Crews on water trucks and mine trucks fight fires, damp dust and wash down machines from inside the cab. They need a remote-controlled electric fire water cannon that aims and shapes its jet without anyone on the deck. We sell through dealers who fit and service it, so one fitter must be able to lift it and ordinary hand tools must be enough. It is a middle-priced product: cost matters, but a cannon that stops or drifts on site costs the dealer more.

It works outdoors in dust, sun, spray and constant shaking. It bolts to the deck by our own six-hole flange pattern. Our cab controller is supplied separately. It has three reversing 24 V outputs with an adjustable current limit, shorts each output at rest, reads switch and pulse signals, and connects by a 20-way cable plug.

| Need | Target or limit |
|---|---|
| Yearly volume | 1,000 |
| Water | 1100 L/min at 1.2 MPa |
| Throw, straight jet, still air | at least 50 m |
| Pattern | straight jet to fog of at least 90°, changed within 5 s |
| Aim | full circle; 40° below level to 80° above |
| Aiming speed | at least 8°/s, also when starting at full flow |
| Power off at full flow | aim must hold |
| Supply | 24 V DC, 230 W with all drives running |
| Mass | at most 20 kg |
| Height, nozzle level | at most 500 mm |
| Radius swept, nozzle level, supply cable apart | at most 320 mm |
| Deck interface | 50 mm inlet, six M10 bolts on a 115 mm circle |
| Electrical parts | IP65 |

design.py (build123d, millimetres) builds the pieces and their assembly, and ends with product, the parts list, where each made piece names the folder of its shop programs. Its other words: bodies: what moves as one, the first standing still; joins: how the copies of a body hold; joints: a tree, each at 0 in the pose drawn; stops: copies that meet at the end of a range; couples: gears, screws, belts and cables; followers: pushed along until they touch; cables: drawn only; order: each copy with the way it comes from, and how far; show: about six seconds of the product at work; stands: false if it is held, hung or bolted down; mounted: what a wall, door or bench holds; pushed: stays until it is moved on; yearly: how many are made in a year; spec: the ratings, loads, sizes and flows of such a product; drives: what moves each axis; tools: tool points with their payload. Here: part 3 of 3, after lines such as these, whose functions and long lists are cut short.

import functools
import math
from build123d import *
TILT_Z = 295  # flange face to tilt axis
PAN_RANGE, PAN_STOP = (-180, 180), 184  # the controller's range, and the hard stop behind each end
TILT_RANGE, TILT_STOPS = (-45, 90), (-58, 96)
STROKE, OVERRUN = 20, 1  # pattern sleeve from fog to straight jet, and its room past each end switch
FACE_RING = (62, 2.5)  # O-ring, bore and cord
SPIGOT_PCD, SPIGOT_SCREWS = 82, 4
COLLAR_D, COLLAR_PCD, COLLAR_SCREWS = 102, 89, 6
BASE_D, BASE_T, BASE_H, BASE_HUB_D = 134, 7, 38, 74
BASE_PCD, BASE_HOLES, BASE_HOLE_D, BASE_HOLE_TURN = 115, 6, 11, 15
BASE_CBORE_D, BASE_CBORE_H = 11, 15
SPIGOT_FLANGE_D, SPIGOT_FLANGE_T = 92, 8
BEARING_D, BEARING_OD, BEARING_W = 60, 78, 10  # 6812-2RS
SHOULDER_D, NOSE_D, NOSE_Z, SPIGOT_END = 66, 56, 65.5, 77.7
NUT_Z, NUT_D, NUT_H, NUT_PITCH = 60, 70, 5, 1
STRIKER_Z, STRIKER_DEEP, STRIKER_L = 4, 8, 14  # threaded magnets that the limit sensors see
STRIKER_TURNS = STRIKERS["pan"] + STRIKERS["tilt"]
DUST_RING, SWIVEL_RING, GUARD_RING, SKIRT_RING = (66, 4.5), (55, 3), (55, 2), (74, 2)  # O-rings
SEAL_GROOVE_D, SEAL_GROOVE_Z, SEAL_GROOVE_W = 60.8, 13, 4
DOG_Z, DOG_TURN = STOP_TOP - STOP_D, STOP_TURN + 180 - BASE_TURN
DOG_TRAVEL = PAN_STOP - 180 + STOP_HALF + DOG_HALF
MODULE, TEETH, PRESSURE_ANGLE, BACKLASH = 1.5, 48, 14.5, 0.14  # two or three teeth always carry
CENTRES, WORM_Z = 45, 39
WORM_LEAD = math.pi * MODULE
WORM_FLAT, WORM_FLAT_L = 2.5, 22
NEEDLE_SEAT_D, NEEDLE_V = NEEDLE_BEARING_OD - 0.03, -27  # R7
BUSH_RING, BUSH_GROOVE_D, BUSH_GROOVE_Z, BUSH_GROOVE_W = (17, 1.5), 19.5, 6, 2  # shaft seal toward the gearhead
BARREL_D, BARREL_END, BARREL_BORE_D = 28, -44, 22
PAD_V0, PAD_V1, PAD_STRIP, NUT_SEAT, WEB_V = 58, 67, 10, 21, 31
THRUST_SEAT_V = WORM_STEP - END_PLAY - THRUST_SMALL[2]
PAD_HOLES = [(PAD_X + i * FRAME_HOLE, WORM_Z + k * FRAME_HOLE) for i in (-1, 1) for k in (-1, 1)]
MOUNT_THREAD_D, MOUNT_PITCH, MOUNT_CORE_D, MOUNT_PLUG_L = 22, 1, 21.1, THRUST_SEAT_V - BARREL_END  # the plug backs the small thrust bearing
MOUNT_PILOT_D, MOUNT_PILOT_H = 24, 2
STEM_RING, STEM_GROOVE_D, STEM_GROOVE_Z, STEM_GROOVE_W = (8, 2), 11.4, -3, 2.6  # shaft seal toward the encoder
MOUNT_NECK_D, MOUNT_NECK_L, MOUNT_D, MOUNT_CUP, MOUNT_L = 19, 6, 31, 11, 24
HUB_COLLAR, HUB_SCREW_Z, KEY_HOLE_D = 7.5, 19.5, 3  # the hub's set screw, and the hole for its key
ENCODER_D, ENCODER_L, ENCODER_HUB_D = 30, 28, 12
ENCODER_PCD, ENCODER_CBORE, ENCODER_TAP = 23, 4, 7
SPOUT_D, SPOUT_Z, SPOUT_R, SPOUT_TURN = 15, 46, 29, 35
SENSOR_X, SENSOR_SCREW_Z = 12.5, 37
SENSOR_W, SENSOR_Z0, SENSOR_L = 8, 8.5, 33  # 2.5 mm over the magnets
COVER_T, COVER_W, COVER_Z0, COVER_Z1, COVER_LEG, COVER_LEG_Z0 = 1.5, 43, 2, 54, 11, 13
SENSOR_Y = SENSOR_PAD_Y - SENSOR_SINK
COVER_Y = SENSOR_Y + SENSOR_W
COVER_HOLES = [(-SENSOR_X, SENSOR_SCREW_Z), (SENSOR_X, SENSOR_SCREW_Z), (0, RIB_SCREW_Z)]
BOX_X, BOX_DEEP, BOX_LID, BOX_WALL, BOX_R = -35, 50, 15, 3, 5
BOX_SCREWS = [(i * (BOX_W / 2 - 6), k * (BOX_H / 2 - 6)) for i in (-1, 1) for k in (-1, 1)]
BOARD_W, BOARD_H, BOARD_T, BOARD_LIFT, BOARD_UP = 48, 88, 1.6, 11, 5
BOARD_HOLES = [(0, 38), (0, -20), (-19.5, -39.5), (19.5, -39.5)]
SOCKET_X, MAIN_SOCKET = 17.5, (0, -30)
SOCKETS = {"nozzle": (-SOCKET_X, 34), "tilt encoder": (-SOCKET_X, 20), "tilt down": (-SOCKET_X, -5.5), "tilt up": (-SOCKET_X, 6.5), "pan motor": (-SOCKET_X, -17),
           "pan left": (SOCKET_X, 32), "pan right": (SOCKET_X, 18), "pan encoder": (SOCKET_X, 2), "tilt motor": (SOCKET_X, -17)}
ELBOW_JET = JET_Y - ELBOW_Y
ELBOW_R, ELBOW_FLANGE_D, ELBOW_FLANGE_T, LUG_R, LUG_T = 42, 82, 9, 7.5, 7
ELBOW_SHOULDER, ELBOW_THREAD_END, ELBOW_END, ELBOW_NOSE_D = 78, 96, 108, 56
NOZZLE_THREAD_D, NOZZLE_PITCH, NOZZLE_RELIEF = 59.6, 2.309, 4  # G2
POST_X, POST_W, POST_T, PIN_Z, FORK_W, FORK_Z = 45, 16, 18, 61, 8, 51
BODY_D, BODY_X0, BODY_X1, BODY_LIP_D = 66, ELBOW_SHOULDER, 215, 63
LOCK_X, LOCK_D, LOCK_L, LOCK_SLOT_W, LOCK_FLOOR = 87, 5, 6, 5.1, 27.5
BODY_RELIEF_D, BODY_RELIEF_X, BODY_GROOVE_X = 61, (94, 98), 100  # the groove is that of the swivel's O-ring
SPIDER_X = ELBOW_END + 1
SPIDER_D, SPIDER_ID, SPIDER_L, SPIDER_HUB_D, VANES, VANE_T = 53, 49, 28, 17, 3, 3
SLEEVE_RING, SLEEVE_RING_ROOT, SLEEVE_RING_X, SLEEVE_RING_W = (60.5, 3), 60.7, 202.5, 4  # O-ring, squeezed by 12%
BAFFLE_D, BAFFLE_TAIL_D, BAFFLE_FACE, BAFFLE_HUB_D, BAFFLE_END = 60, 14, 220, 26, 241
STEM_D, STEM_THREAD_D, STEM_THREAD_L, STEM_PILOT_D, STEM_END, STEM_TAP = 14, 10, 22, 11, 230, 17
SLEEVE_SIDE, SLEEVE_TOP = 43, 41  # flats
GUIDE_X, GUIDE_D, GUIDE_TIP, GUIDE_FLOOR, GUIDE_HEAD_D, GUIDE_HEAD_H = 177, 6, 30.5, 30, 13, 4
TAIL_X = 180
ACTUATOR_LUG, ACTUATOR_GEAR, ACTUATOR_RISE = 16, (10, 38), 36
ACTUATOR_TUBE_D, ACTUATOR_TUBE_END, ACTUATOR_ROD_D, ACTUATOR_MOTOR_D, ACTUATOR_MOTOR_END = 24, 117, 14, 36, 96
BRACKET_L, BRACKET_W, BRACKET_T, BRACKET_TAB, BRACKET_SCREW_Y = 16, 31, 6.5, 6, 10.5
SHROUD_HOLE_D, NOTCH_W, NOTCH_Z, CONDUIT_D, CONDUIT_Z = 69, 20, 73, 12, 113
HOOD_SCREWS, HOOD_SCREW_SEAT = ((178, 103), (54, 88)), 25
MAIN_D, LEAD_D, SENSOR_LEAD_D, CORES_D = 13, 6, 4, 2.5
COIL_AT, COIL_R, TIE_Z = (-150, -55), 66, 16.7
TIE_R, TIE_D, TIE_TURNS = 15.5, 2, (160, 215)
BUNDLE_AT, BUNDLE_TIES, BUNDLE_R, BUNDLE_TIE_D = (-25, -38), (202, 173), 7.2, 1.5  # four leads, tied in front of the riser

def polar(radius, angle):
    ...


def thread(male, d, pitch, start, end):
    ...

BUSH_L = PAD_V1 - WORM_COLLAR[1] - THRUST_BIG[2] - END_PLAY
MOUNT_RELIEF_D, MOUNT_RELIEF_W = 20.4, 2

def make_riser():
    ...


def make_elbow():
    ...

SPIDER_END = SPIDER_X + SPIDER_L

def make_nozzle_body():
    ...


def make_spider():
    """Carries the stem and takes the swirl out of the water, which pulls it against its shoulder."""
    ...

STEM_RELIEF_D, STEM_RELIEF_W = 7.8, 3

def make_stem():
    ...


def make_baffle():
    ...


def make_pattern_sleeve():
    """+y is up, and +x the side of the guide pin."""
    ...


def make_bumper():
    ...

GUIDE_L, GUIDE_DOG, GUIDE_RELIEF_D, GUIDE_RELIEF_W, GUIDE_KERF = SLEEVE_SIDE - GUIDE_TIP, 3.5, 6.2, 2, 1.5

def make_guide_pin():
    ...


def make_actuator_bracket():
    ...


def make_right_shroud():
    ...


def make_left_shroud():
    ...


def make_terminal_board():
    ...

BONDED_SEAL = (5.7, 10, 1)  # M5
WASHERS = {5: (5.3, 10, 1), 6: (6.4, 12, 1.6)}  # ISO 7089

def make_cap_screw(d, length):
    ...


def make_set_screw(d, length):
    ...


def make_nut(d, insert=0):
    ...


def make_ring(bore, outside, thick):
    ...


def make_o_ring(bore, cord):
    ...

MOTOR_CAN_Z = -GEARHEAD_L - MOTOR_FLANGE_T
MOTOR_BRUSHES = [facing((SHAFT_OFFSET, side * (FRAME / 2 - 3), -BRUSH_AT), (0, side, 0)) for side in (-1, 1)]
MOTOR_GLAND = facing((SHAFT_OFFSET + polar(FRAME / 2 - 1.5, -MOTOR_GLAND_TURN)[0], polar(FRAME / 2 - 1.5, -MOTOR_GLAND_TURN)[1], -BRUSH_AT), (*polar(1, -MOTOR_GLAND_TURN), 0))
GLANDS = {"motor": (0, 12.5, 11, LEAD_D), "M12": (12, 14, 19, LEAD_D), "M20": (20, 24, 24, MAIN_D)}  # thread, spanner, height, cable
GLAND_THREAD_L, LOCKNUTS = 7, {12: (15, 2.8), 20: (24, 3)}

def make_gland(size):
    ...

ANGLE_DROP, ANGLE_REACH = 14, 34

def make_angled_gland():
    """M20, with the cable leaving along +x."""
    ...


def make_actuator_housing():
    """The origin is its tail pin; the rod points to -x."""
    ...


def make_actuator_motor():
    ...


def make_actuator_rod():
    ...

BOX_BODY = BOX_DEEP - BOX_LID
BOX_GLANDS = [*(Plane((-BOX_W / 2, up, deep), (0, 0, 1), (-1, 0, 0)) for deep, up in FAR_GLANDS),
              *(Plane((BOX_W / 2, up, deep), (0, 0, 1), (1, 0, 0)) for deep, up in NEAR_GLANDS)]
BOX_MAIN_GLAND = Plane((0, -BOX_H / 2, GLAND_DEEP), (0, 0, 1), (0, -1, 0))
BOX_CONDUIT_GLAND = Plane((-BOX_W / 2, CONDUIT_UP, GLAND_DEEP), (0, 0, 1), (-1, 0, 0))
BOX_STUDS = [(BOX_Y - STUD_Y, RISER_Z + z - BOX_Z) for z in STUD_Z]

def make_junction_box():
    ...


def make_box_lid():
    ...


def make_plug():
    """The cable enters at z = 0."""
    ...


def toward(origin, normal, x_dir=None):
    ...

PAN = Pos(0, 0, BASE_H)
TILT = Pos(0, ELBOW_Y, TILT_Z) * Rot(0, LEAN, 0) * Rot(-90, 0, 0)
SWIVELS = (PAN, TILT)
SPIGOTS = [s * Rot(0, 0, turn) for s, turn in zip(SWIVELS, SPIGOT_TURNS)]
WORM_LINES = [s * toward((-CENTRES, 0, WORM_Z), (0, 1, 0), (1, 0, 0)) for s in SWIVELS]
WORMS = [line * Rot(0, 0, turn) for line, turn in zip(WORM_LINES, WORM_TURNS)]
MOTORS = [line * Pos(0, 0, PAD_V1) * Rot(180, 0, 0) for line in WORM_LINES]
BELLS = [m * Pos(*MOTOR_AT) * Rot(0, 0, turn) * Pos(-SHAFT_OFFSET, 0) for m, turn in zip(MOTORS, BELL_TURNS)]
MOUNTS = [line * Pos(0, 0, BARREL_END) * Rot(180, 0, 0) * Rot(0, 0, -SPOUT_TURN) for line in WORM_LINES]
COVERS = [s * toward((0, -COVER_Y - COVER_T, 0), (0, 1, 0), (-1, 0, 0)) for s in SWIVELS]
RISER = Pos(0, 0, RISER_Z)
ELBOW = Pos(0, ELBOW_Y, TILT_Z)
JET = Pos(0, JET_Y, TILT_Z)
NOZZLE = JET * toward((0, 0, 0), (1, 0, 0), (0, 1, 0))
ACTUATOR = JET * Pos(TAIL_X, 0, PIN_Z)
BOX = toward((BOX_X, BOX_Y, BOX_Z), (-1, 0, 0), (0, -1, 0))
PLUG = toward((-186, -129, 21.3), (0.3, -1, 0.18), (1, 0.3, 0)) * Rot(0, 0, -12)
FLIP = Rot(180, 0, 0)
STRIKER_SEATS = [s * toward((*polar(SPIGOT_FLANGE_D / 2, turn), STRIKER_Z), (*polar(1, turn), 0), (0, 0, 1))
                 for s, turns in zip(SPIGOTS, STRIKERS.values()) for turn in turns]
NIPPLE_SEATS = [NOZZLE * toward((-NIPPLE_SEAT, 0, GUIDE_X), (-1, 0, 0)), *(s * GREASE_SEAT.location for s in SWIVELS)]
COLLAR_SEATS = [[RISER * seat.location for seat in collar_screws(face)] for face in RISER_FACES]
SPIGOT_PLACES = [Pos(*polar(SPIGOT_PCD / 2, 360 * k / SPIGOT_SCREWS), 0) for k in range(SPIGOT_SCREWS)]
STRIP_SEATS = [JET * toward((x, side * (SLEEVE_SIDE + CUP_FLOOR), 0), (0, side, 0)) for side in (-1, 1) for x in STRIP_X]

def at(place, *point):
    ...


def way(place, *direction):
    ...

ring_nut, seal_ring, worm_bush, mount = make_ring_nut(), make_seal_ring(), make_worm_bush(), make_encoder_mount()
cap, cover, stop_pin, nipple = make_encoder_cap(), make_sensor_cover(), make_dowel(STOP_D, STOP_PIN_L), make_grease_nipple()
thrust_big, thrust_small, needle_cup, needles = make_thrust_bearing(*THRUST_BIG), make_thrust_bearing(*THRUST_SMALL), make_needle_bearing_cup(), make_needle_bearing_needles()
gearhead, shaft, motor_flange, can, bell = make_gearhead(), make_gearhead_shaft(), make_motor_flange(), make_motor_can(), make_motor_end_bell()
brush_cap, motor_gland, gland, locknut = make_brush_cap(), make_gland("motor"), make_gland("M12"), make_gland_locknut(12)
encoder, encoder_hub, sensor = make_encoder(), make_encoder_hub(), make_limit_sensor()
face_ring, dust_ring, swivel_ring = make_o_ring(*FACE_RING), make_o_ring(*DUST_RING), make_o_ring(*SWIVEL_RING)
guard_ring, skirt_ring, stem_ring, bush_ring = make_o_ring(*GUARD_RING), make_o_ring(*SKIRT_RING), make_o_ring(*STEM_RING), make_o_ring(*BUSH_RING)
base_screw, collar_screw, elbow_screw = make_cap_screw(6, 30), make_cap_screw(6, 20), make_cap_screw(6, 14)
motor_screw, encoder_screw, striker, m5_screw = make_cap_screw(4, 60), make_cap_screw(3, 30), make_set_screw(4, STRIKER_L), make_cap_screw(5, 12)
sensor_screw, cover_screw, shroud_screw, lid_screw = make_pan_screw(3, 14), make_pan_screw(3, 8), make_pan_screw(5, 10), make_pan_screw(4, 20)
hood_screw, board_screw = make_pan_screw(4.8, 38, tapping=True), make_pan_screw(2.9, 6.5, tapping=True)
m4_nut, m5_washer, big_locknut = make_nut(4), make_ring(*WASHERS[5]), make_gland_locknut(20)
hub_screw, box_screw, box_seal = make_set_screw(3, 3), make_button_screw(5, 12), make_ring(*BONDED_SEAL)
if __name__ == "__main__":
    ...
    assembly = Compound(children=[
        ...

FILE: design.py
        *[w * Pos(0, 0, NEEDLE_V) * needles for w in WORM_LINES],  # Needle bearing needles
        *[w * Pos(0, 0, PAD_V1 - BUSH_L) * worm_bush for w in WORM_LINES],  # Worm bush
        *[w * Pos(0, 0, PAD_V1 - BUSH_L + BUSH_GROOVE_Z + BUSH_GROOVE_W / 2) * bush_ring for w in WORM_LINES],  # Bush O-ring
        *[m * gearhead for m in MOTORS],  # Gearhead
        *[w * Pos(0, 0, PAD_V1) * FLIP * shaft for w in WORMS],  # Gearhead shaft
        *[m * motor_flange for m in MOTORS],  # Motor flange
        *[m * can for m in MOTORS],  # Motor
        *[m * bell for m in BELLS],  # Motor end bell
        *[m * seat.location * brush_cap for m in BELLS for seat in MOTOR_BRUSHES],  # Brush cap
        *[m * MOTOR_GLAND.location * motor_gland for m in BELLS],  # Motor gland
        *[s * toward((x, PAD_V1 - MOTOR_CAN_Z, z), (0, 1, 0)) * motor_screw for s in SWIVELS for x, z in PAD_HOLES],  # Motor screw
        *[s * toward((x, PAD_V0, z), (0, -1, 0), (1, 0, 0)) * m4_nut for s in SWIVELS for x, z in PAD_HOLES],  # Motor nut
        *[m * mount for m in MOUNTS],  # Encoder mount
        *[m * Pos(0, 0, STEM_GROOVE_Z + STEM_GROOVE_W / 2) * stem_ring for m in MOUNTS],  # Mount O-ring
        *[m * Pos(0, 0, MOUNT_L) * encoder for m in MOUNTS],  # Encoder
        *[w * Pos(0, 0, BARREL_END - MOUNT_L) * FLIP * encoder_hub for w in WORMS],  # Encoder hub
        *[w * toward((WORM_FLAT + 3, 0, BARREL_END - HUB_SCREW_Z), (1, 0, 0)) * hub_screw for w in WORMS],  # Hub screw
        *[m * Pos(0, side * ENCODER_PCD / 2, MOUNT_L + ENCODER_L - ENCODER_CBORE) * encoder_screw for m in MOUNTS for side in (-1, 1)],  # Encoder screw
        *[m * cap for m in MOUNTS],  # Encoder cap
        *[s * Pos(side * SENSOR_X, -SENSOR_Y - SENSOR_W / 2, SENSOR_Z0) * sensor for s in SWIVELS for side in (-1, 1)],  # Limit sensor
        *[c * cover for c in COVERS],  # Sensor cover
        *[c * Pos(*hole) * FLIP * sensor_screw for c in COVERS for hole in COVER_HOLES[:2]],  # Sensor screw
        *[c * Pos(*COVER_HOLES[2]) * FLIP * cover_screw for c in COVERS],  # Cover screw
        *[seat * Rot(0, 0, 30) * m4_nut for seat in STRIKER_SEATS],  # Striker nut
        *[seat * Pos(0, 0, STRIKER_L / 2) * striker for seat in STRIKER_SEATS],  # Striker screw
        *[SPIGOTS[0] * p * Pos(0, 0, BASE_CBORE_H - BASE_H) * FLIP * base_screw for p in SPIGOT_PLACES],  # Base screw
        *[seat * collar_screw for joint in COLLAR_SEATS for seat in joint],  # Riser screw
        *[SPIGOTS[1] * p * Pos(0, 0, -LUG_T) * FLIP * elbow_screw for p in SPIGOT_PLACES],  # Elbow screw
        RISER * make_riser(),  # Riser-1
        ELBOW * make_elbow(),  # Elbow-1
        NOZZLE * make_nozzle_body(),  # Nozzle body-1
        NOZZLE * Pos(0, 0, BODY_GROOVE_X + SEAL_GROOVE_W / 2) * swivel_ring,  # Nozzle O-ring-1
        NOZZLE * toward((LOCK_FLOOR + LOCK_L, 0, LOCK_X), (1, 0, 0)) * make_set_screw(LOCK_D, LOCK_L),  # Nozzle set screw-1
        NOZZLE * Pos(0, 0, SPIDER_X) * Rot(0, 0, 90) * make_spider(),  # Spider-1
        NOZZLE * make_stem(),  # Stem-1
        NOZZLE * make_baffle(),  # Baffle-1
        NOZZLE * Pos(0, 0, BAFFLE_END) * make_ring(*WASHERS[6]),  # Baffle washer-1
        NOZZLE * Pos(0, 0, BAFFLE_END + WASHERS[6][2]) * make_cap_screw(6, 25),  # Baffle screw-1
        NOZZLE * Pos(0, 0, SLEEVE_RING_X + SLEEVE_RING_W / 2) * make_o_ring(*SLEEVE_RING),  # Sleeve O-ring-1
        NOZZLE * make_pattern_sleeve(),  # Pattern sleeve-1
        NOZZLE * make_bumper(),  # Bumper-1
        NOZZLE * toward((SLEEVE_SIDE, 0, GUIDE_X), (1, 0, 0)) * make_guide_pin(),  # Guide pin-1
        *[seat * nipple for seat in NIPPLE_SEATS],  # Grease nipple
        JET * Pos(TAIL_X, 0, SLEEVE_TOP) * make_actuator_bracket(),  # Actuator bracket-1
        *[JET * Pos(TAIL_X, side * BRACKET_SCREW_Y, SLEEVE_TOP + BRACKET_T) * m5_screw for side in (-1, 1)],  # Bracket screw
        ACTUATOR * make_actuator_housing(),  # Actuator housing-1
        ACTUATOR * make_actuator_motor(),  # Actuator motor-1
        ACTUATOR * make_actuator_rod(),  # Actuator rod-1
        ACTUATOR * toward((0, -ACTUATOR_LUG / 2, 0), (0, -1, 0)) * make_cap_screw(6, 25),  # Tail screw-1
        ACTUATOR * toward((0, ACTUATOR_LUG / 2, 0), (0, 1, 0), (1, 0, 0)) * make_nut(6, insert=1.8),  # Tail nut-1
        JET * toward((POST_X, -POST_T / 2, PIN_Z), (0, -1, 0)) * collar_screw,  # Rod screw-1
        JET * make_right_shroud(),  # Right shroud-1
        JET * make_left_shroud(),  # Left shroud-1
        *[seat * m5_washer for seat in STRIP_SEATS],  # Shroud washer
        *[seat * Pos(0, 0, WASHERS[5][2]) * shroud_screw for seat in STRIP_SEATS],  # Shroud screw
        *[JET * toward((x, HOOD_SCREW_SEAT, z), (0, 1, 0)) * hood_screw for x, z in HOOD_SCREWS],  # Hood screw
        BOX * make_junction_box(),  # Junction box-1
        BOX * Pos(0, 0, BOX_DEEP) * FLIP * make_box_lid(),  # Box lid-1
        *[BOX * Pos(x, y, BOX_DEEP - 4) * lid_screw for x, y in BOX_SCREWS],  # Lid screw
        *[BOX * Pos(x, y, BOX_WALL) * box_seal for x, y in BOX_STUDS],  # Box seal
        *[BOX * Pos(x, y, BOX_WALL + BONDED_SEAL[2]) * box_screw for x, y in BOX_STUDS],  # Box screw
        BOX * Pos(0, BOARD_UP, BOARD_LIFT) * make_terminal_board(),  # Terminal board-1
        *[BOX * Pos(x, y + BOARD_UP, BOARD_LIFT + BOARD_T) * board_screw for x, y in BOARD_HOLES],  # Board screw
        *[BOX * seat.location * gland for seat in BOX_GLANDS],  # Lead gland
        *[BOX * seat.location * Pos(0, 0, -BOX_WALL) * FLIP * locknut for seat in BOX_GLANDS],  # Lead gland locknut
        BOX * BOX_MAIN_GLAND.location * make_angled_gland(),  # Main gland-1
        BOX * BOX_CONDUIT_GLAND.location * make_gland("M20"),  # Conduit gland-1
        *[BOX * seat.location * Pos(0, 0, -BOX_WALL) * FLIP * big_locknut for seat in (BOX_MAIN_GLAND, BOX_CONDUIT_GLAND)],  # Large gland locknut
        PLUG * make_plug(),  # Plug-1
    ])


# ---------------------------------------------------------------- product
WHITE, DARK_STEEL, BLUE, PALE = "#e4e4e6 paint", "#585445 steel", "#232a44 paint", "#c2c2bc paint"
GEARMOTOR = "brushed DC gear motor 24 V 80 W, 60 mm frame, 50:1, 7 N m at 80 rpm, 1 N m to turn it back, IP65"
BEARING = "thin section ball bearing 6812-2RS, 60 x 78 x 10, sealed, static 11.4 kN"
NEEDLE = "drawn cup needle bearing HK1210, 12 x 16 x 10"
ENCODER = "bearingless magnetic incremental encoder 30 mm, 5 V, 100 pulses, end float 0.5 mm, potted IP67"
LINEAR = "electric linear actuator 24 V, 400 N, 6 mm/s, stroke 20, with end switches, IP65"
ENCLOSURE = "enclosure 120 x 65 x 50, die-cast aluminium, IP65, drilled"


def made(folder, material, finish, *threads):
    return {"folder": folder, "material": material, "finish": finish, **({"threads": list(threads)} if threads else {})}


def unit(name, material, finish, grams, *threads):
    return {"bought": name, "material": material, "finish": finish, "grams": grams, **({"threads": list(threads)} if threads else {})}


def stainless(name):
    return {"bought": name, "material": "stainless steel 304", "finish": "stainless steel"}


def o_ring(bore, cord):
    return {"bought": f"ORING {bore}x{cord}", "material": "rubber NBR", "finish": "black rubber"}


def along_z(male, d, pitch, z0, z1):
    return thread(male, d, pitch, (0, 0, z0), (0, 0, z1))


def copies(name, *numbers):
    return [f"{name}-{n}" for n in numbers]


def share(name, k, each=1):
    """The copies that belong to swivel k."""
    return copies(name, *range(k * each + 1, (k + 1) * each + 1))


def on_spigot(k):
    strikers, pins = ((1,), (2, 3))[k], ((), (1, 2))[k]
    return [*(c for n in ("Spigot", "Worm wheel", "Ring nut", "Dust O-ring") for c in share(n, k)), *share("Bearing inner ring", k, 2),
            f"Face O-ring-{2 * k + 1}", *copies("Striker nut", *strikers), *copies("Striker screw", *strikers), *copies("Stop pin", *pins)]


def on_housing(k):
    single = ("Swivel housing", "Seal ring", "Swivel O-ring", "Guard O-ring", "Skirt O-ring", "Large thrust bearing", "Small thrust bearing", "Needle bearing cup",
              "Needle bearing needles", "Worm bush", "Bush O-ring", "Gearhead", "Motor flange", "Motor", "Motor end bell", "Motor gland", "Encoder mount", "Mount O-ring",
              "Encoder", "Encoder cap", "Sensor cover", "Cover screw")
    several = {"Bearing outer ring": 2, "Bearing balls": 2, "Brush cap": 2, "Motor screw": 4, "Motor nut": 4, "Encoder screw": 2, "Limit sensor": 2, "Sensor screw": 2, "Riser screw": 6}
    return [*(c for n in single for c in share(n, k)), *(c for n, each in several.items() for c in share(n, k, each)), f"Face O-ring-{2 * k + 2}", f"Grease nipple-{k + 2}"]


def put(names, direction=None, travel=0, **more):
    names = [names] if isinstance(names, str) else list(names)
    return {"put": names, **({"from": list(direction), "travel": travel} if direction else {}), **more}


def swivel_steps(k, name):
    one = lambda piece: f"{piece}-{k + 1}"
    bearing = lambda n: [f"Bearing {part}-{2 * k + n}" for part in ("outer ring", "inner ring", "balls")]
    up, down, motor, free = (way(SWIVELS[k], *d) for d in ((0, 0, 1), (0, 0, -1), (0, 1, 0), (0, -1, 0)))
    gearmotor = [one(n) for n in ("Gearhead", "Gearhead shaft", "Motor flange", "Motor", "Motor end bell", "Motor gland")] + share("Brush cap", k, 2)
    strikers = [put(f"Striker {part}-{n}", way(STRIKER_SEATS[n - 1], 0, 0, 1), 12) for n in ((1,), (2, 3))[k] for part in ("screw", "nut")]
    stops = (["Stop dog-1"], copies("Stop pin", 1, 2))[k]
    sides = [math.copysign(40, z - WORM_Z) for x, z in PAD_HOLES]
    screws = [put(c, path=[way(SWIVELS[k], 0, 61, 0), way(SWIVELS[k], 0, 0, side)]) for c, side in zip(share("Motor screw", k, 4), sides)]
    nuts = [put(c, path=[way(SWIVELS[k], 0, -4.1, 0), way(SWIVELS[k], 0, 0, side)]) for c, side in zip(share("Motor nut", k, 4), sides)]
    return [
        {"group": f"{name} spigot", "steps": [put(one("Spigot")), put(stops, up, 10), put(one("Dust O-ring"), up, 75)]},
        {"group": f"{name} seal", "steps": [put(one("Seal ring")), *(put(one(f"{ring} O-ring"), in_place="opened") for ring in ("Swivel", "Guard", "Skirt"))]},
        {"group": f"{name} bush", "steps": [put(one("Worm bush")), put(one("Bush O-ring"), in_place="opened")]},
        {"group": f"{name} mount", "steps": [put(one("Encoder mount")), put(one("Mount O-ring"), in_place="opened")]},
        {"group": f"{name} encoder", "steps": [put([one("Encoder"), one("Encoder hub")]), put(one("Hub screw"), way(WORMS[k], 1, 0, 0), 15)]},
        {"group": f"{name} swivel", "steps": [
            put(one("Swivel housing")), put([one("Needle bearing cup"), one("Needle bearing needles")], motor, 100), put(bearing(1), up, 65), put(f"@{name} spigot", down, 70),
            put(one("Worm wheel"), up, 60), put(bearing(2), up, 30), put(one("Ring nut"), up, 20), put(f"@{name} seal", up, 20),
            put(one("Worm"), motor, 155, lead=WORM_LEAD, at=at(WORM_LINES[k], 0, 0, 0)), put(one("Large thrust bearing"), motor, 20), put(f"@{name} bush", motor, 15),
            put(gearmotor, motor, 30), *screws, *nuts, put(f"Grease nipple-{k + 2}", way(SWIVELS[k], -1, 0, 0), 10),
            put(one("Small thrust bearing"), free, 55), put(f"@{name} mount", free, 50), put(f"@{name} encoder", free, 25), put(share("Encoder screw", k, 2), free, 35),
            put(one("Encoder cap"), free, 45), put(share("Limit sensor", k, 2), free, 10), put(one("Sensor cover"), free, 15),
            put(share("Sensor screw", k, 2) + [one("Cover screw")], free, 16), *strikers]},
    ]


def collar_steps(k):
    """Each screw comes in from its side, under the bend, and drops into its hole; a ball-end bit on a leaning driver tightens it."""
    sides = [math.copysign(45, seat.position.X) for seat in COLLAR_SEATS[k]]
    return [put(c, path=[way(SWIVELS[k], 0, 0, 21), [side, 0, 0]]) for c, side in zip(share("Riser screw", k, COLLAR_SCREWS), sides)]


def elbow_steps():
    sides = [math.copysign(30, at(SPIGOTS[1] * place, 0, 0, 0)[2] - TILT_Z) for place in SPIGOT_PLACES]
    return [put(c, path=[[0, -14.2, 0], [0, 0, side]]) for c, side in zip(share("Elbow screw", 0, SPIGOT_SCREWS), sides)]


X, Y, Z, BACK, NEAR, DOWN = (1, 0, 0), (0, 1, 0), (0, 0, 1), (-1, 0, 0), (0, -1, 0), (0, 0, -1)

ORDER = [
    *swivel_steps(0, "pan"), *swivel_steps(1, "tilt"),
    {"group": "riser", "steps": [put("Riser-1"), put("Face O-ring-2", DOWN, 8), put("Face O-ring-4", NEAR, 8)]},
    {"group": "elbow", "steps": [put("Elbow-1"), put("Face O-ring-3", Y, 5)]},
    {"group": "sleeve", "steps": [put("Pattern sleeve-1"), put("Bumper-1", X, 12), put("Grease nipple-1", NEAR, 10), put("Actuator bracket-1", Z, 10),
                                  put(copies("Bracket screw", 1, 2), Z, 30)]},
    {"group": "stem", "steps": [put("Spider-1"), put("Stem-1", X, 25)]},
    {"group": "nozzle", "steps": [
        put("Nozzle body-1"), put("Sleeve O-ring-1", in_place="opened"), put("@stem", BACK, 155), put("Nozzle O-ring-1", in_place="opened"),
        put("Baffle-1", X, 35), put("Baffle washer-1", X, 5), put("Baffle screw-1", X, 27), put("@sleeve", X, 150), put("Guide pin-1", Y, 15)]},
    {"group": "box", "steps": [
        put("Junction box-1"), put(copies("Lead gland", 1, 2, 3, 4) + ["Conduit gland-1"], Y, 10), put(copies("Lead gland", 5, 6, 7, 8), NEAR, 10), put("Main gland-1", DOWN, 10),
        put(copies("Lead gland locknut", 1, 2, 3, 4) + ["Large gland locknut-2"], path=[[0, -4.2, 0], [-40, 0, 0]]),
        put(copies("Lead gland locknut", 5, 6, 7, 8), path=[[0, 10, 0], [-40, 0, 0]]), put("Large gland locknut-1", path=[[0, 0, 10], [-40, 0, 0]])]},
    put("Base flange-1"), put("Dowel-1", Z, 12), put("Face O-ring-1", Z, 10), put("@pan swivel", Z, 12), put(copies("Base screw", 1, 2, 3, 4), DOWN, 50),
    put("@riser", Z, 10), *collar_steps(0), put("@tilt swivel", NEAR, 60), *collar_steps(1),
    put("@elbow", NEAR, 10), *elbow_steps(),
    put("@nozzle", X, 35), put("Nozzle set screw-1", Y, 8),
    put(["Actuator housing-1", "Actuator motor-1", "Actuator rod-1"], Z, 25), put("Rod screw-1", NEAR, 22), put("Tail screw-1", NEAR, 27), put("Tail nut-1", Y, 12),
    put("Right shroud-1", NEAR, 60), put("Left shroud-1", Y, 38), put(copies("Hood screw", 1, 2), Y, 56),
    put(copies("Shroud washer", 1, 2), NEAR, 10), put(copies("Shroud washer", 3, 4), Y, 10), put(copies("Shroud screw", 1, 2), NEAR, 18), put(copies("Shroud screw", 3, 4), Y, 18),
    put("@box", BACK, 10), put(copies("Box seal", 1, 2), BACK, 35), put(copies("Box screw", 1, 2), BACK, 50),
    put("Terminal board-1", BACK, 35), put(copies("Board screw", 1, 2, 3, 4), BACK, 35),
    put("Box lid-1", BACK, 10), put(copies("Lid screw", 1, 2, 3, 4), BACK, 26), put("Plug-1", Z, 10),
]


def cable(d, *stops, finish="black rubber"):
    """A stop is (body, point) or (body, point, direction); without one the cable heads from the stop before to the next."""
    points = [Vector(s[1]) for s in stops]
    heading = lambda k: (points[min(k + 1, len(points) - 1)] - points[k]).normalized() + (points[k] - points[k - 1]).normalized() if 0 < k < len(points) - 1 else (
        points[1] - points[0] if k == 0 else points[-1] - points[-2])
    return {"d": d, "finish": finish, "through": [[s[0], [round(v, 2) for v in s[1]], [round(v, 4) for v in Vector(s[2] if len(s) > 2 else heading(k)).normalized()]]
                                                  for k, s in enumerate(stops)]}


def run(*points):
    return [("pan", p) for p in points]


def out_of(seat, inside=GLAND_THREAD_L, outside=GLANDS["M12"][2]):
    place = BOX * seat.location
    return [("pan", at(place, 0, 0, z), way(place, 0, 0, 1)) for z in (-inside, outside)]


def into(place, *heights):
    return [("pan", at(place, 0, 0, z), way(place, 0, 0, -1)) for z in heights]


def to_socket(seat, name):
    """A lead's cores, from its gland in a loop down to their plug on the board."""
    (x, y), start = SOCKETS[name], seat.from_local_coords((1, 0, -GLAND_THREAD_L))
    top = BOARD_LIFT + BOARD_T + (11 if name in ("nozzle", "pan motor", "tilt motor") else 7)
    inward = -math.copysign(1, x)
    stops = [(start, (inward, 0, 0.3)), ((0.25 * x, start.Y, 34), (0, 0, 1)), ((0.65 * x, (start.Y + y + BOARD_UP) / 2, 42), (-inward, 0, 0)), ((x, y + BOARD_UP, top), (0, 0, -1))]
    return cable(CORES_D, *(("pan", at(BOX, *point), way(BOX, *heading)) for point, heading in stops))


def to_motor(k):
    return into(BELLS[k] * MOTOR_GLAND.location, GLANDS["motor"][2], 0)


def to_encoder(k):
    return into(MOUNTS[k] * toward((0, 0, SPOUT_Z), X), SPOUT_R, ENCODER_D / 2)


def to_sensor(k, side):
    return into(SWIVELS[k] * Pos(side * SENSOR_X, 2.2 - COVER_Y, 0), COVER_Z1 + 2, SENSOR_Z0 + SENSOR_L)


def coil(angle, z, wider=0):
    x, y = polar(COIL_R + wider, angle)
    return "base", (COIL_AT[0] + x, COIL_AT[1] + y, z), (*polar(1, angle + 90), 0)


def tie(body, place, radius, d, finish):
    """A strap round a bundle that runs along the place's z."""
    return cable(d, *((body, at(place, *polar(radius, a), 0), way(place, *polar(1, a + 90), 0)) for a in range(0, 361, 90)), finish=finish)


def bundled(x, y):
    return [("pan", (BUNDLE_AT[0] + x, BUNDLE_AT[1] + y, z), DOWN) for z in BUNDLE_TIES]


# The spare length lies in two turns on the floor: angle, height, and how far outside the coil's circle.
COIL = [(160, 24, 0), (215, 24, 0), (270, 20, 0), (315, 20, 0), (0, 20, 0), (45, 20, 0), (100, 20, -2), (160, 16.7, -12), (215, 16.7, -12),
        (270, 6.6, -1), (315, 6.6, 2), (0, 6.6, 0), (45, 6.6, 0), (100, 6.6, 2), (160, 9.7, 0), (215, 9.7, 0.5)]
MAIN_GLAND = BOX * BOX_MAIN_GLAND.location
# Supply: 24 V DC from the vehicle, fused at 15 A. The controller in the cab holds three reversing bridges of 8 A and the
# stop button, which cuts their rail. It reaches the cannon by the 20-way plug (8 A a way) and the main cable.
#   motor rails   24 V: pan 4.4 A (5.1 A at its bridge's limit), tilt 3.6 A at its bridge's limit, two 0.5 mm2 cores a pole each; nozzle 0.6 A, one core a pole
#   sensor rail   24 V, 0.5 A fuse on the terminal board: four magnetic limit sensors, NPN, one core each
#   encoder rail  5 V, 100 mA, from the board's regulator: two encoders, channels A and B, two cores each
# There are no brakes: the worms lock themselves, and if shaking lowers their friction to 0.05, the recoil puts 0.6 N m on
# a gearmotor that takes 1 N m to turn back, and that its bridge shorts at rest. Each lead has its own gland and its own keyed plug on the board.
CABLES = [
    cable(MAIN_D, ("pan", at(MAIN_GLAND, 0, 0, ANGLE_DROP), BACK), ("pan", at(MAIN_GLAND, ANGLE_REACH, 0, ANGLE_DROP), BACK),
          ("pan", (-138, 108, 177)), ("base", (-187, 80, 105)), ("base", (-204, 40, 52)), *(coil(*stop) for stop in COIL),
          ("base", at(PLUG, 0, 0, 0), way(PLUG, 0, 0, 1)), ("base", at(PLUG, 0, 0, 6), way(PLUG, 0, 0, 1))),
    cable(8, *(("pan", at(MAIN_GLAND, 0, 0, z), Z) for z in (ANGLE_DROP, -GLAND_THREAD_L)), ("pan", at(BOX, 0, -40, 36), way(BOX, 0, 1, 1)),
          ("pan", at(BOX, MAIN_SOCKET[0], MAIN_SOCKET[1] + BOARD_UP, BOARD_LIFT + BOARD_T + 10), way(BOX, 0, 0, -1))),  # the main cable's cores
    *(to_socket(seat, name) for seat, name in zip([BOX_CONDUIT_GLAND, *BOX_GLANDS], SOCKETS)),
    cable(CONDUIT_D, *out_of(BOX_CONDUIT_GLAND, outside=GLANDS["M20"][2]), *run((-50, 203, 322), (-42, 180, 352), (-34, 130, 350), (-33, 78, 364), (-36, 52, 402), (-35, 24, 432), (-12, -14, 435)),
          ("tilt", (18, -57, 428)), ("sleeve", at(JET, 48, 0, CONDUIT_Z), (1, -0.3, -0.4)), ("sleeve", at(JET, TAIL_X - ACTUATOR_MOTOR_END, 0, PIN_Z + ACTUATOR_RISE + 8), X)),
    cable(SENSOR_LEAD_D, *out_of(BOX_GLANDS[0]), *run((-50, 181, 285), (-30, 178, 308), (-22, 140, 332), (-14, 80, 352), (-4, 32, 361), (9, 4, 358), (16, -14, 367)), *to_encoder(1)),
    cable(SENSOR_LEAD_D, *out_of(BOX_GLANDS[1]), *run((-48, 182, 268), (-24, 178, 296), (-14, 138, 328), (-4, 78, 350)), *to_sensor(1, -1)),
    cable(SENSOR_LEAD_D, *out_of(BOX_GLANDS[2]), *run((-46, 183, 250), (-20, 180, 284), (-5, 136, 326), (18, 76, 344)), *to_sensor(1, 1)),
    cable(LEAD_D, *out_of(BOX_GLANDS[3]), *run((-58, 188, 202), (-68, 196, 165), (-70, 197, 130)), *to_motor(0)),
    cable(SENSOR_LEAD_D, *out_of(BOX_GLANDS[4]), *run((-59, 48, 284), (-46, 47, 252), (-17, 43, 240), (-11, 10, 241), (-15, -22, 230)), *bundled(4.4, -0.6),
          *run((-11, -49, 144), (2, -56, 118)), *to_sensor(0, 1)),
    cable(SENSOR_LEAD_D, *out_of(BOX_GLANDS[5]), *run((-54, 49, 266), (-40, 47, 243), (-18, 42, 235), (-15, 10, 236), (-20, -26, 229)), *bundled(0, -3.1),
          *run((-19, -50, 144), (-11, -55, 116)), *to_sensor(0, -1)),
    cable(SENSOR_LEAD_D, *out_of(BOX_GLANDS[6]), *run((-50, 49, 249), (-32, 47, 233), (-17, 39, 230), (-18, 8, 230), (-22, -26, 224)), *bundled(-4.4, -0.6),
          *run((-44, -54, 134), (-42, -62, 104), (-22, -70, 90), (-6, -80, 74), (-6, -88, 58)), *to_encoder(0)),
    cable(LEAD_D, *out_of(BOX_GLANDS[7]), *run((-44, 46, 234), (-20, 43, 229), (-10, 22, 228), (-17, -18, 223)), *bundled(0, 2),
          *run((-35, -43, 140), (-43, -42, 113)), *to_motor(1)),
    *(tie("base", Pos(*COIL_AT) * Rot(0, 0, turn) * toward((COIL_R - 4, 0, TIE_Z), Y, Z), TIE_R, TIE_D, "white plastic") for turn in TIE_TURNS),
    *(tie("pan", Pos(*BUNDLE_AT, z), BUNDLE_R, BUNDLE_TIE_D, "black plastic") for z in BUNDLE_TIES),
]

product = {
    "name": "Remote-controlled electric water cannon",
    "yearly": 1000,
    "pieces": {
        "Base flange": made("base_flange", "stainless steel 304", DARK_STEEL),
        "Spigot": made("spigot", "stainless steel 304", "#85827a steel", along_z(True, BEARING_D, NUT_PITCH, NUT_Z - 0.5, NOSE_Z),
                       *(thread(False, 4, 0.7, *((*polar(SPIGOT_FLANGE_D / 2 - deep, turn), STRIKER_Z) for deep in (0, STRIKER_DEEP))) for turn in STRIKER_TURNS)),
        "Worm wheel": made("worm_wheel", "bronze CuAl10", "bronze"),
        "Ring nut": made("ring_nut", "steel C45", "zinc steel", along_z(False, BEARING_D, NUT_PITCH, 0, NUT_H)),
        "Swivel housing": made("swivel_housing", "aluminium A356", WHITE,
                               thread(False, MOUNT_THREAD_D, MOUNT_PITCH, (-CENTRES, BARREL_END + MOUNT_PILOT_H, WORM_Z), (-CENTRES, THRUST_SEAT_V + 1, WORM_Z))),
        "Seal ring": made("seal_ring", "brass C360", "brass"),
        "Worm": made("worm", "case-hardening steel 16MnCr5", "ground steel"),
        "Worm bush": made("worm_bush", "phosphor bronze", "bronze"),
        "Encoder mount": made("encoder_mount", "aluminium 6061-T6", WHITE, along_z(True, MOUNT_THREAD_D, MOUNT_PITCH, -MOUNT_PLUG_L, -MOUNT_PILOT_H - MOUNT_RELIEF_W)),
        "Encoder cap": made("encoder_cap", "silicone", "#cfd0cc translucent plastic"),
        "Sensor cover": made("sensor_cover", "stainless steel 304", "#7b7064 steel"),
        "Riser": made("riser", "aluminium A356", WHITE),
        "Elbow": made("elbow", "aluminium A356", WHITE,
                      thread(True, NOZZLE_THREAD_D, NOZZLE_PITCH, (ELBOW_SHOULDER + NOZZLE_RELIEF, ELBOW_JET, 0), (ELBOW_THREAD_END, ELBOW_JET, 0))),
        "Nozzle body": made("nozzle_body", "stainless steel 304", "stainless steel", along_z(False, NOZZLE_THREAD_D, NOZZLE_PITCH, BODY_X0, BODY_RELIEF_X[0])),
        "Spider": made("spider", "aluminium 6061-T6", "aluminium", along_z(False, STEM_THREAD_D, 1.5, 0, SPIDER_L)),
        "Stem": made("stem", "stainless steel 304", "stainless steel", along_z(True, STEM_THREAD_D, 1.5, SPIDER_END - STEM_THREAD_L, SPIDER_END - STEM_RELIEF_W)),
        "Baffle": made("baffle", "stainless steel 304", "stainless steel"),
        "Pattern sleeve": made("pattern_sleeve", "aluminium 6061-T6", "dark grey anodised aluminium",
                               thread(False, 8, 1.25, (SLEEVE_SIDE, 0, GUIDE_X), (BODY_D / 2, 0, GUIDE_X))),
        "Bumper": made("bumper", "rubber EPDM", "black rubber"),
        "Guide pin": made("guide_pin", "brass C360", "brass", along_z(True, 8, 1.25, GUIDE_DOG - GUIDE_L, -GUIDE_RELIEF_W)),
        "Actuator bracket": made("actuator_bracket", "aluminium 6061-T6", "aluminium"),
        "Right shroud": made("right_shroud", "ASA", "#f0f0f2 plastic"),
        "Left shroud": made("left_shroud", "ASA", "#f0f0f2 plastic"),
        "Terminal board": made("terminal_board", "FR4", "green plastic"),
        "Bearing outer ring": unit(BEARING, "bearing steel", "ground steel", 48.6),
        "Bearing inner ring": unit(BEARING, "bearing steel", "ground steel", 42.7),
        "Bearing balls": unit(BEARING, "steel balls in a brass cage", "brass", 11.9),
        "Large thrust bearing": unit("needle thrust bearing AXK 1730 with two washers AS 1730", "bearing steel", "ground steel", 12),
        "Small thrust bearing": unit("needle thrust bearing AXK 0821 with washers AS 0821 and, toward the worm, LS 0821", "bearing steel", "ground steel", 11),
        "Needle bearing cup": unit(NEEDLE, "case-hardened sheet steel", "bright steel", 2.53),
        "Needle bearing needles": unit(NEEDLE, "bearing steel 100Cr6 needles in a steel cage", "bright steel", 2.07),
        "Stop dog": unit("parallel key DIN6885 A 6 x 6 x 14, stainless", "stainless steel 420", "stainless steel", 3.6),
        "Stop pin": unit("hardened dowel pin 6 m6 x 10, stainless, ISO 8734", "stainless steel 420", "ground steel", 2.2),
        "Striker screw": unit("threaded magnet M4 x 14, neodymium in a stainless sleeve", "stainless steel 304", "stainless steel", 1.2, along_z(True, 4, 0.7, -STRIKER_L, 0)),
        "Gearhead": unit(GEARMOTOR, "aluminium and steel", BLUE, 380),
        "Gearhead shaft": unit(GEARMOTOR, "steel", "ground steel", 25),
        "Motor flange": unit(GEARMOTOR, "aluminium", PALE, 60),
        "Motor": unit(GEARMOTOR, "steel, ferrite and copper", BLUE, 800),
        "Motor end bell": unit(GEARMOTOR, "aluminium", PALE, 120),
        "Brush cap": unit(GEARMOTOR, "bakelite", "black plastic", 2),
        "Motor gland": unit(GEARMOTOR, "brass", "chrome", 8),
        "Encoder": unit(ENCODER, "aluminium", "#8d9096 paint", 55),
        "Encoder hub": unit(ENCODER, "brass and ferrite", "brass", 20, thread(False, 3, 0.5, *((x, 0, HUB_SCREW_Z - MOUNT_L) for x in (ENCODER_HUB_D / 2, WORM_FLAT)))),
        "Limit sensor": unit("Hall-effect magnetic proximity sensor 8 x 8 x 33, 24 V NPN, 4 mm on its magnet, IP68", "PBT", "black plastic", 8),
        "Actuator housing": unit(LINEAR, "aluminium and zinc", "aluminium", 260),
        "Actuator motor": unit(LINEAR, "steel", "black paint", 220),
        "Actuator rod": unit(LINEAR, "stainless steel", "chrome", 80),
        "Junction box": unit(ENCLOSURE, "aluminium", "#b3b5b4 paint", 165, *(thread(False, 4, 0.7, (x, y, BOX_BODY), (x, y, BOX_BODY - 12)) for x, y in BOX_SCREWS)),
        "Box lid": unit(ENCLOSURE, "aluminium", "#b3b5b4 paint", 100),
        "Lead gland": unit("brass cable gland M12 x 1.5, cable 3 to 6.5 mm, IP68", "brass", "nickel-plated", 15, along_z(True, 12, 1.5, 0, -GLAND_THREAD_L)),
        "Lead gland locknut": unit("gland locknut M12 x 1.5", "brass", "nickel-plated", 1.5, along_z(False, 12, 1.5, 0, LOCKNUTS[12][1])),
        "Main gland": unit("angled cable gland M20 x 1.5, cable 7 to 13 mm, IP68", "PA6", "black plastic", 22, along_z(True, 20, 1.5, 0, -GLAND_THREAD_L)),
        "Conduit gland": unit("conduit gland M20 x 1.5 for 12 mm corrugated conduit, IP66", "PA6", "black plastic", 12, along_z(True, 20, 1.5, 0, -GLAND_THREAD_L)),
        "Large gland locknut": unit("gland locknut M20 x 1.5", "brass", "nickel-plated", 3.6, along_z(False, 20, 1.5, 0, LOCKNUTS[20][1])),
        "Box seal": unit("bonded seal M5, 5.7 x 10 x 1, nitrile", "steel", "zinc steel", 0.4),
        "Plug": unit("sealed 20-way cable plug, 8 A a way, keyed", "PA6", "#e8e4e0 plastic", 45),
        "Grease nipple": unit("brass lubricating nipple M6, cone head", "brass", "brass", 3.1, along_z(True, 6, 1, -5.5, 0)),
        "Face O-ring": o_ring(*FACE_RING), "Dust O-ring": o_ring(*DUST_RING), "Swivel O-ring": o_ring(*SWIVEL_RING), "Sleeve O-ring": o_ring(*SLEEVE_RING),
        "Guard O-ring": o_ring(*GUARD_RING), "Skirt O-ring": o_ring(*SKIRT_RING), "Mount O-ring": o_ring(*STEM_RING), "Bush O-ring": o_ring(*BUSH_RING),
        "Nozzle O-ring": o_ring(*SWIVEL_RING),
        "Dowel": stainless("ISO2338 6x16"), "Base screw": stainless("ISO4762 M6x30"), "Riser screw": stainless("ISO4762 M6x20"), "Elbow screw": stainless("ISO4762 M6x14"),
        "Motor screw": stainless("ISO4762 M4x60"), "Motor nut": stainless("ISO4032 M4"), "Encoder screw": stainless("ISO4762 M3x30"),
        "Sensor screw": stainless("ISO7045 M3x14"), "Cover screw": stainless("ISO7045 M3x8"),
        "Striker nut": stainless("ISO4032 M4"),
        "Hub screw": stainless("ISO4026 M3x3"), "Nozzle set screw": stainless("ISO4026 M5x6"), "Baffle screw": stainless("ISO4762 M6x25"), "Baffle washer": stainless("ISO7089 M6"),
        "Bracket screw": stainless("ISO4762 M5x12"), "Tail screw": stainless("ISO4762 M6x25"), "Tail nut": stainless("ISO7040 M6"), "Rod screw": stainless("ISO4762 M6x20"),
        "Shroud screw": stainless("ISO7045 M5x10"), "Shroud washer": stainless("ISO7089 M5"), "Hood screw": stainless("TAPPING 4.8x38"),
        "Box screw": stainless("ISO7380 M5x12"), "Lid screw": stainless("ISO7045 M4x20"), "Board screw": stainless("TAPPING 2.9x6.5"),
    },
    "bodies": {
        "base": ["Base flange-1", "Dowel-1", *on_spigot(0), *copies("Base screw", 1, 2, 3, 4), "Plug-1"],
        "pan": [*on_housing(0), *on_housing(1), "Riser-1", "Junction box-1", "Box lid-1", "Terminal board-1", "Main gland-1", "Conduit gland-1",
                *share("Lid screw", 0, 4), *share("Board screw", 0, 4), *share("Box screw", 0, 2), *share("Box seal", 0, 2), *share("Lead gland", 0, 8),
                *share("Lead gland locknut", 0, 8), *share("Large gland locknut", 0, 2)],
        "dog": ["Stop dog-1"],
        "pan worm": ["Worm-1", "Gearhead shaft-1", "Encoder hub-1", "Hub screw-1"],
        "tilt worm": ["Worm-2", "Gearhead shaft-2", "Encoder hub-2", "Hub screw-2"],
        "tilt": [*on_spigot(1), *copies("Elbow screw", 1, 2, 3, 4), "Elbow-1", "Nozzle body-1", "Nozzle O-ring-1", "Nozzle set screw-1", "Spider-1", "Stem-1", "Baffle-1",
                 "Baffle washer-1", "Baffle screw-1", "Sleeve O-ring-1", "Actuator rod-1", "Rod screw-1"],
        "sleeve": ["Pattern sleeve-1", "Bumper-1", "Guide pin-1", "Grease nipple-1", "Actuator bracket-1", "Actuator housing-1", "Actuator motor-1", "Tail screw-1",
                   "Tail nut-1", "Right shroud-1", "Left shroud-1", *share("Bracket screw", 0, 2), *share("Hood screw", 0, 2), *share("Shroud screw", 0, 4),
                   *share("Shroud washer", 0, 4)],
    },
    "joins": [*([f"Needle bearing cup-{n}", f"Swivel housing-{n}", "press"] for n in (1, 2)), *([f"Encoder cap-{n}", f"Encoder mount-{n}", "snap"] for n in (1, 2)),
              ["Bumper-1", "Pattern sleeve-1", "snap"], ["Dowel-1", "Base flange-1", "press"], ["Spider-1", "Nozzle body-1", "press"],
              *([pin, "Spigot-2", "press"] for pin in copies("Stop pin", 1, 2))],
    "joints": [
        {"name": "pan", "type": "hinge", "on": "base", "moves": "pan", "at": at(PAN, 0, 0, WORM_Z), "axis": list(Z), "range": list(PAN_RANGE)},
        {"name": "tilt", "type": "hinge", "on": "pan", "moves": "tilt", "at": at(TILT, 0, 0, WORM_Z), "axis": list(NEAR), "range": list(TILT_RANGE)},
        {"name": "dog", "type": "hinge", "on": "base", "moves": "dog", "at": at(PAN, 0, 0, DOG_Z), "axis": list(Z), "range": [-DOG_TRAVEL, DOG_TRAVEL]},
        # The actuator's own end switches stop the sleeve, before the guide pin meets its slot's ends.
        {"name": "pattern", "type": "slide", "on": "tilt", "moves": "sleeve", "at": at(JET, GUIDE_X, 0, 0), "axis": list(X), "range": [0, STROKE]},
        *({"name": name, "type": "hinge", "on": "pan", "moves": name, "at": at(line, 0, 0, 0), "axis": way(line, 0, 0, 1)} for name, line in zip(("pan worm", "tilt worm"), WORM_LINES)),
    ],
    "couples": [{"follows": f"{name} worm", "drive": name, "ratio": -TEETH, "between": [f"Worm-{n}", f"Worm wheel-{n}"]} for n, name in ((1, "pan"), (2, "tilt"))],
    "followers": [{"joint": "dog", "between": ["Stop dog-1", "Swivel housing-1"], "pushed": True}],
    "stops": [*({"joint": "pan", "at": side * PAN_STOP, "between": ["Stop dog-1", "Spigot-1"]} for side in (-1, 1)),
              *({"joint": "dog", "at": side * DOG_TRAVEL, "between": ["Stop dog-1", "Spigot-1"]} for side in (-1, 1)),
              *({"joint": "tilt", "at": stop, "between": [pin, "Swivel housing-2"]} for stop, pin in zip(TILT_STOPS, copies("Stop pin", 1, 2)))],
    # From rest, at a friction of 0.15, the mesh passes 0.345, and the worm's bearings and seals take 0.4 N m:
    # (7 - 0.4) x 48 x 0.345 = 109 N m rated, and 125 with the 8 N m at the pan bridge's limit of 5.1 A. 80 rpm / 48 = 10 degrees a second.
    # The tilt's bridge is limited to 3.6 A, which leaves 5.6 N m at its gearmotor: (5.6 - 0.4) x 48 x 0.345 = 86 N m.
    # At full flow the pan turns against 900 N x 85 mm of recoil and its seals, 84 N m; the jet passes through the tilt axis.
    # That asks 5.5 N m of the gearmotor to start and 4.4 to run, and 7.7 if the mesh is dry (friction 0.24).
    "drives": [{"joint": "pan", "by": ["Gearhead-1", "Gearhead shaft-1"], "rated": 109, "peak": 125, "speed": 10},
               {"joint": "tilt", "by": ["Gearhead-2", "Gearhead shaft-2"], "rated": 86, "peak": 86, "speed": 10},
               {"joint": "pattern", "by": ["Actuator rod-1", "Actuator housing-1"], "rated": 400, "peak": 500, "speed": 6}],
    "tools": [{"on": "Nozzle body-1", "at": at(JET, BODY_X1, 0, 0), "payload_kg": 0.6}],  # the water in elbow and nozzle; the recoil stands under "loads"
    "cables": CABLES,
    "order": ORDER,
    "show": [{"move": {"tilt": 40, "pattern": STROKE}, "seconds": 1.4}, {"move": {"pan": -60, "tilt": 75}, "seconds": 1.6},
             {"move": {"pan": 35, "tilt": -20, "pattern": 0}, "seconds": 2.4}, {"move": {"pan": 0, "tilt": 0}, "seconds": 1.2}],
    "stands": False,
    "mounted": ["Base flange-1"],
    "spec": {
        "grams": 17000,
        "volts": 24, "watts": 230,
        "mates": [["Base flange-1", f"PCD {BASE_PCD}"]],
        "loads": [{"on": "Nozzle body-1", "newtons": 900, "way": list(BACK), "at": at(JET, BODY_X1, 0, 0)}, {"joint": "pan", "newton_metres": 84},
                  *({"in": name, "bar": 12} for name in ("Riser-1", "Elbow-1", "Nozzle body-1"))],
        "flows": [{"of": "water", "bar": 12, "in": [0, 0, 3], "out": at(JET, BODY_X1, 0, BAFFLE_D / 2), "bore": 2}],  # the ring gap
    },
}
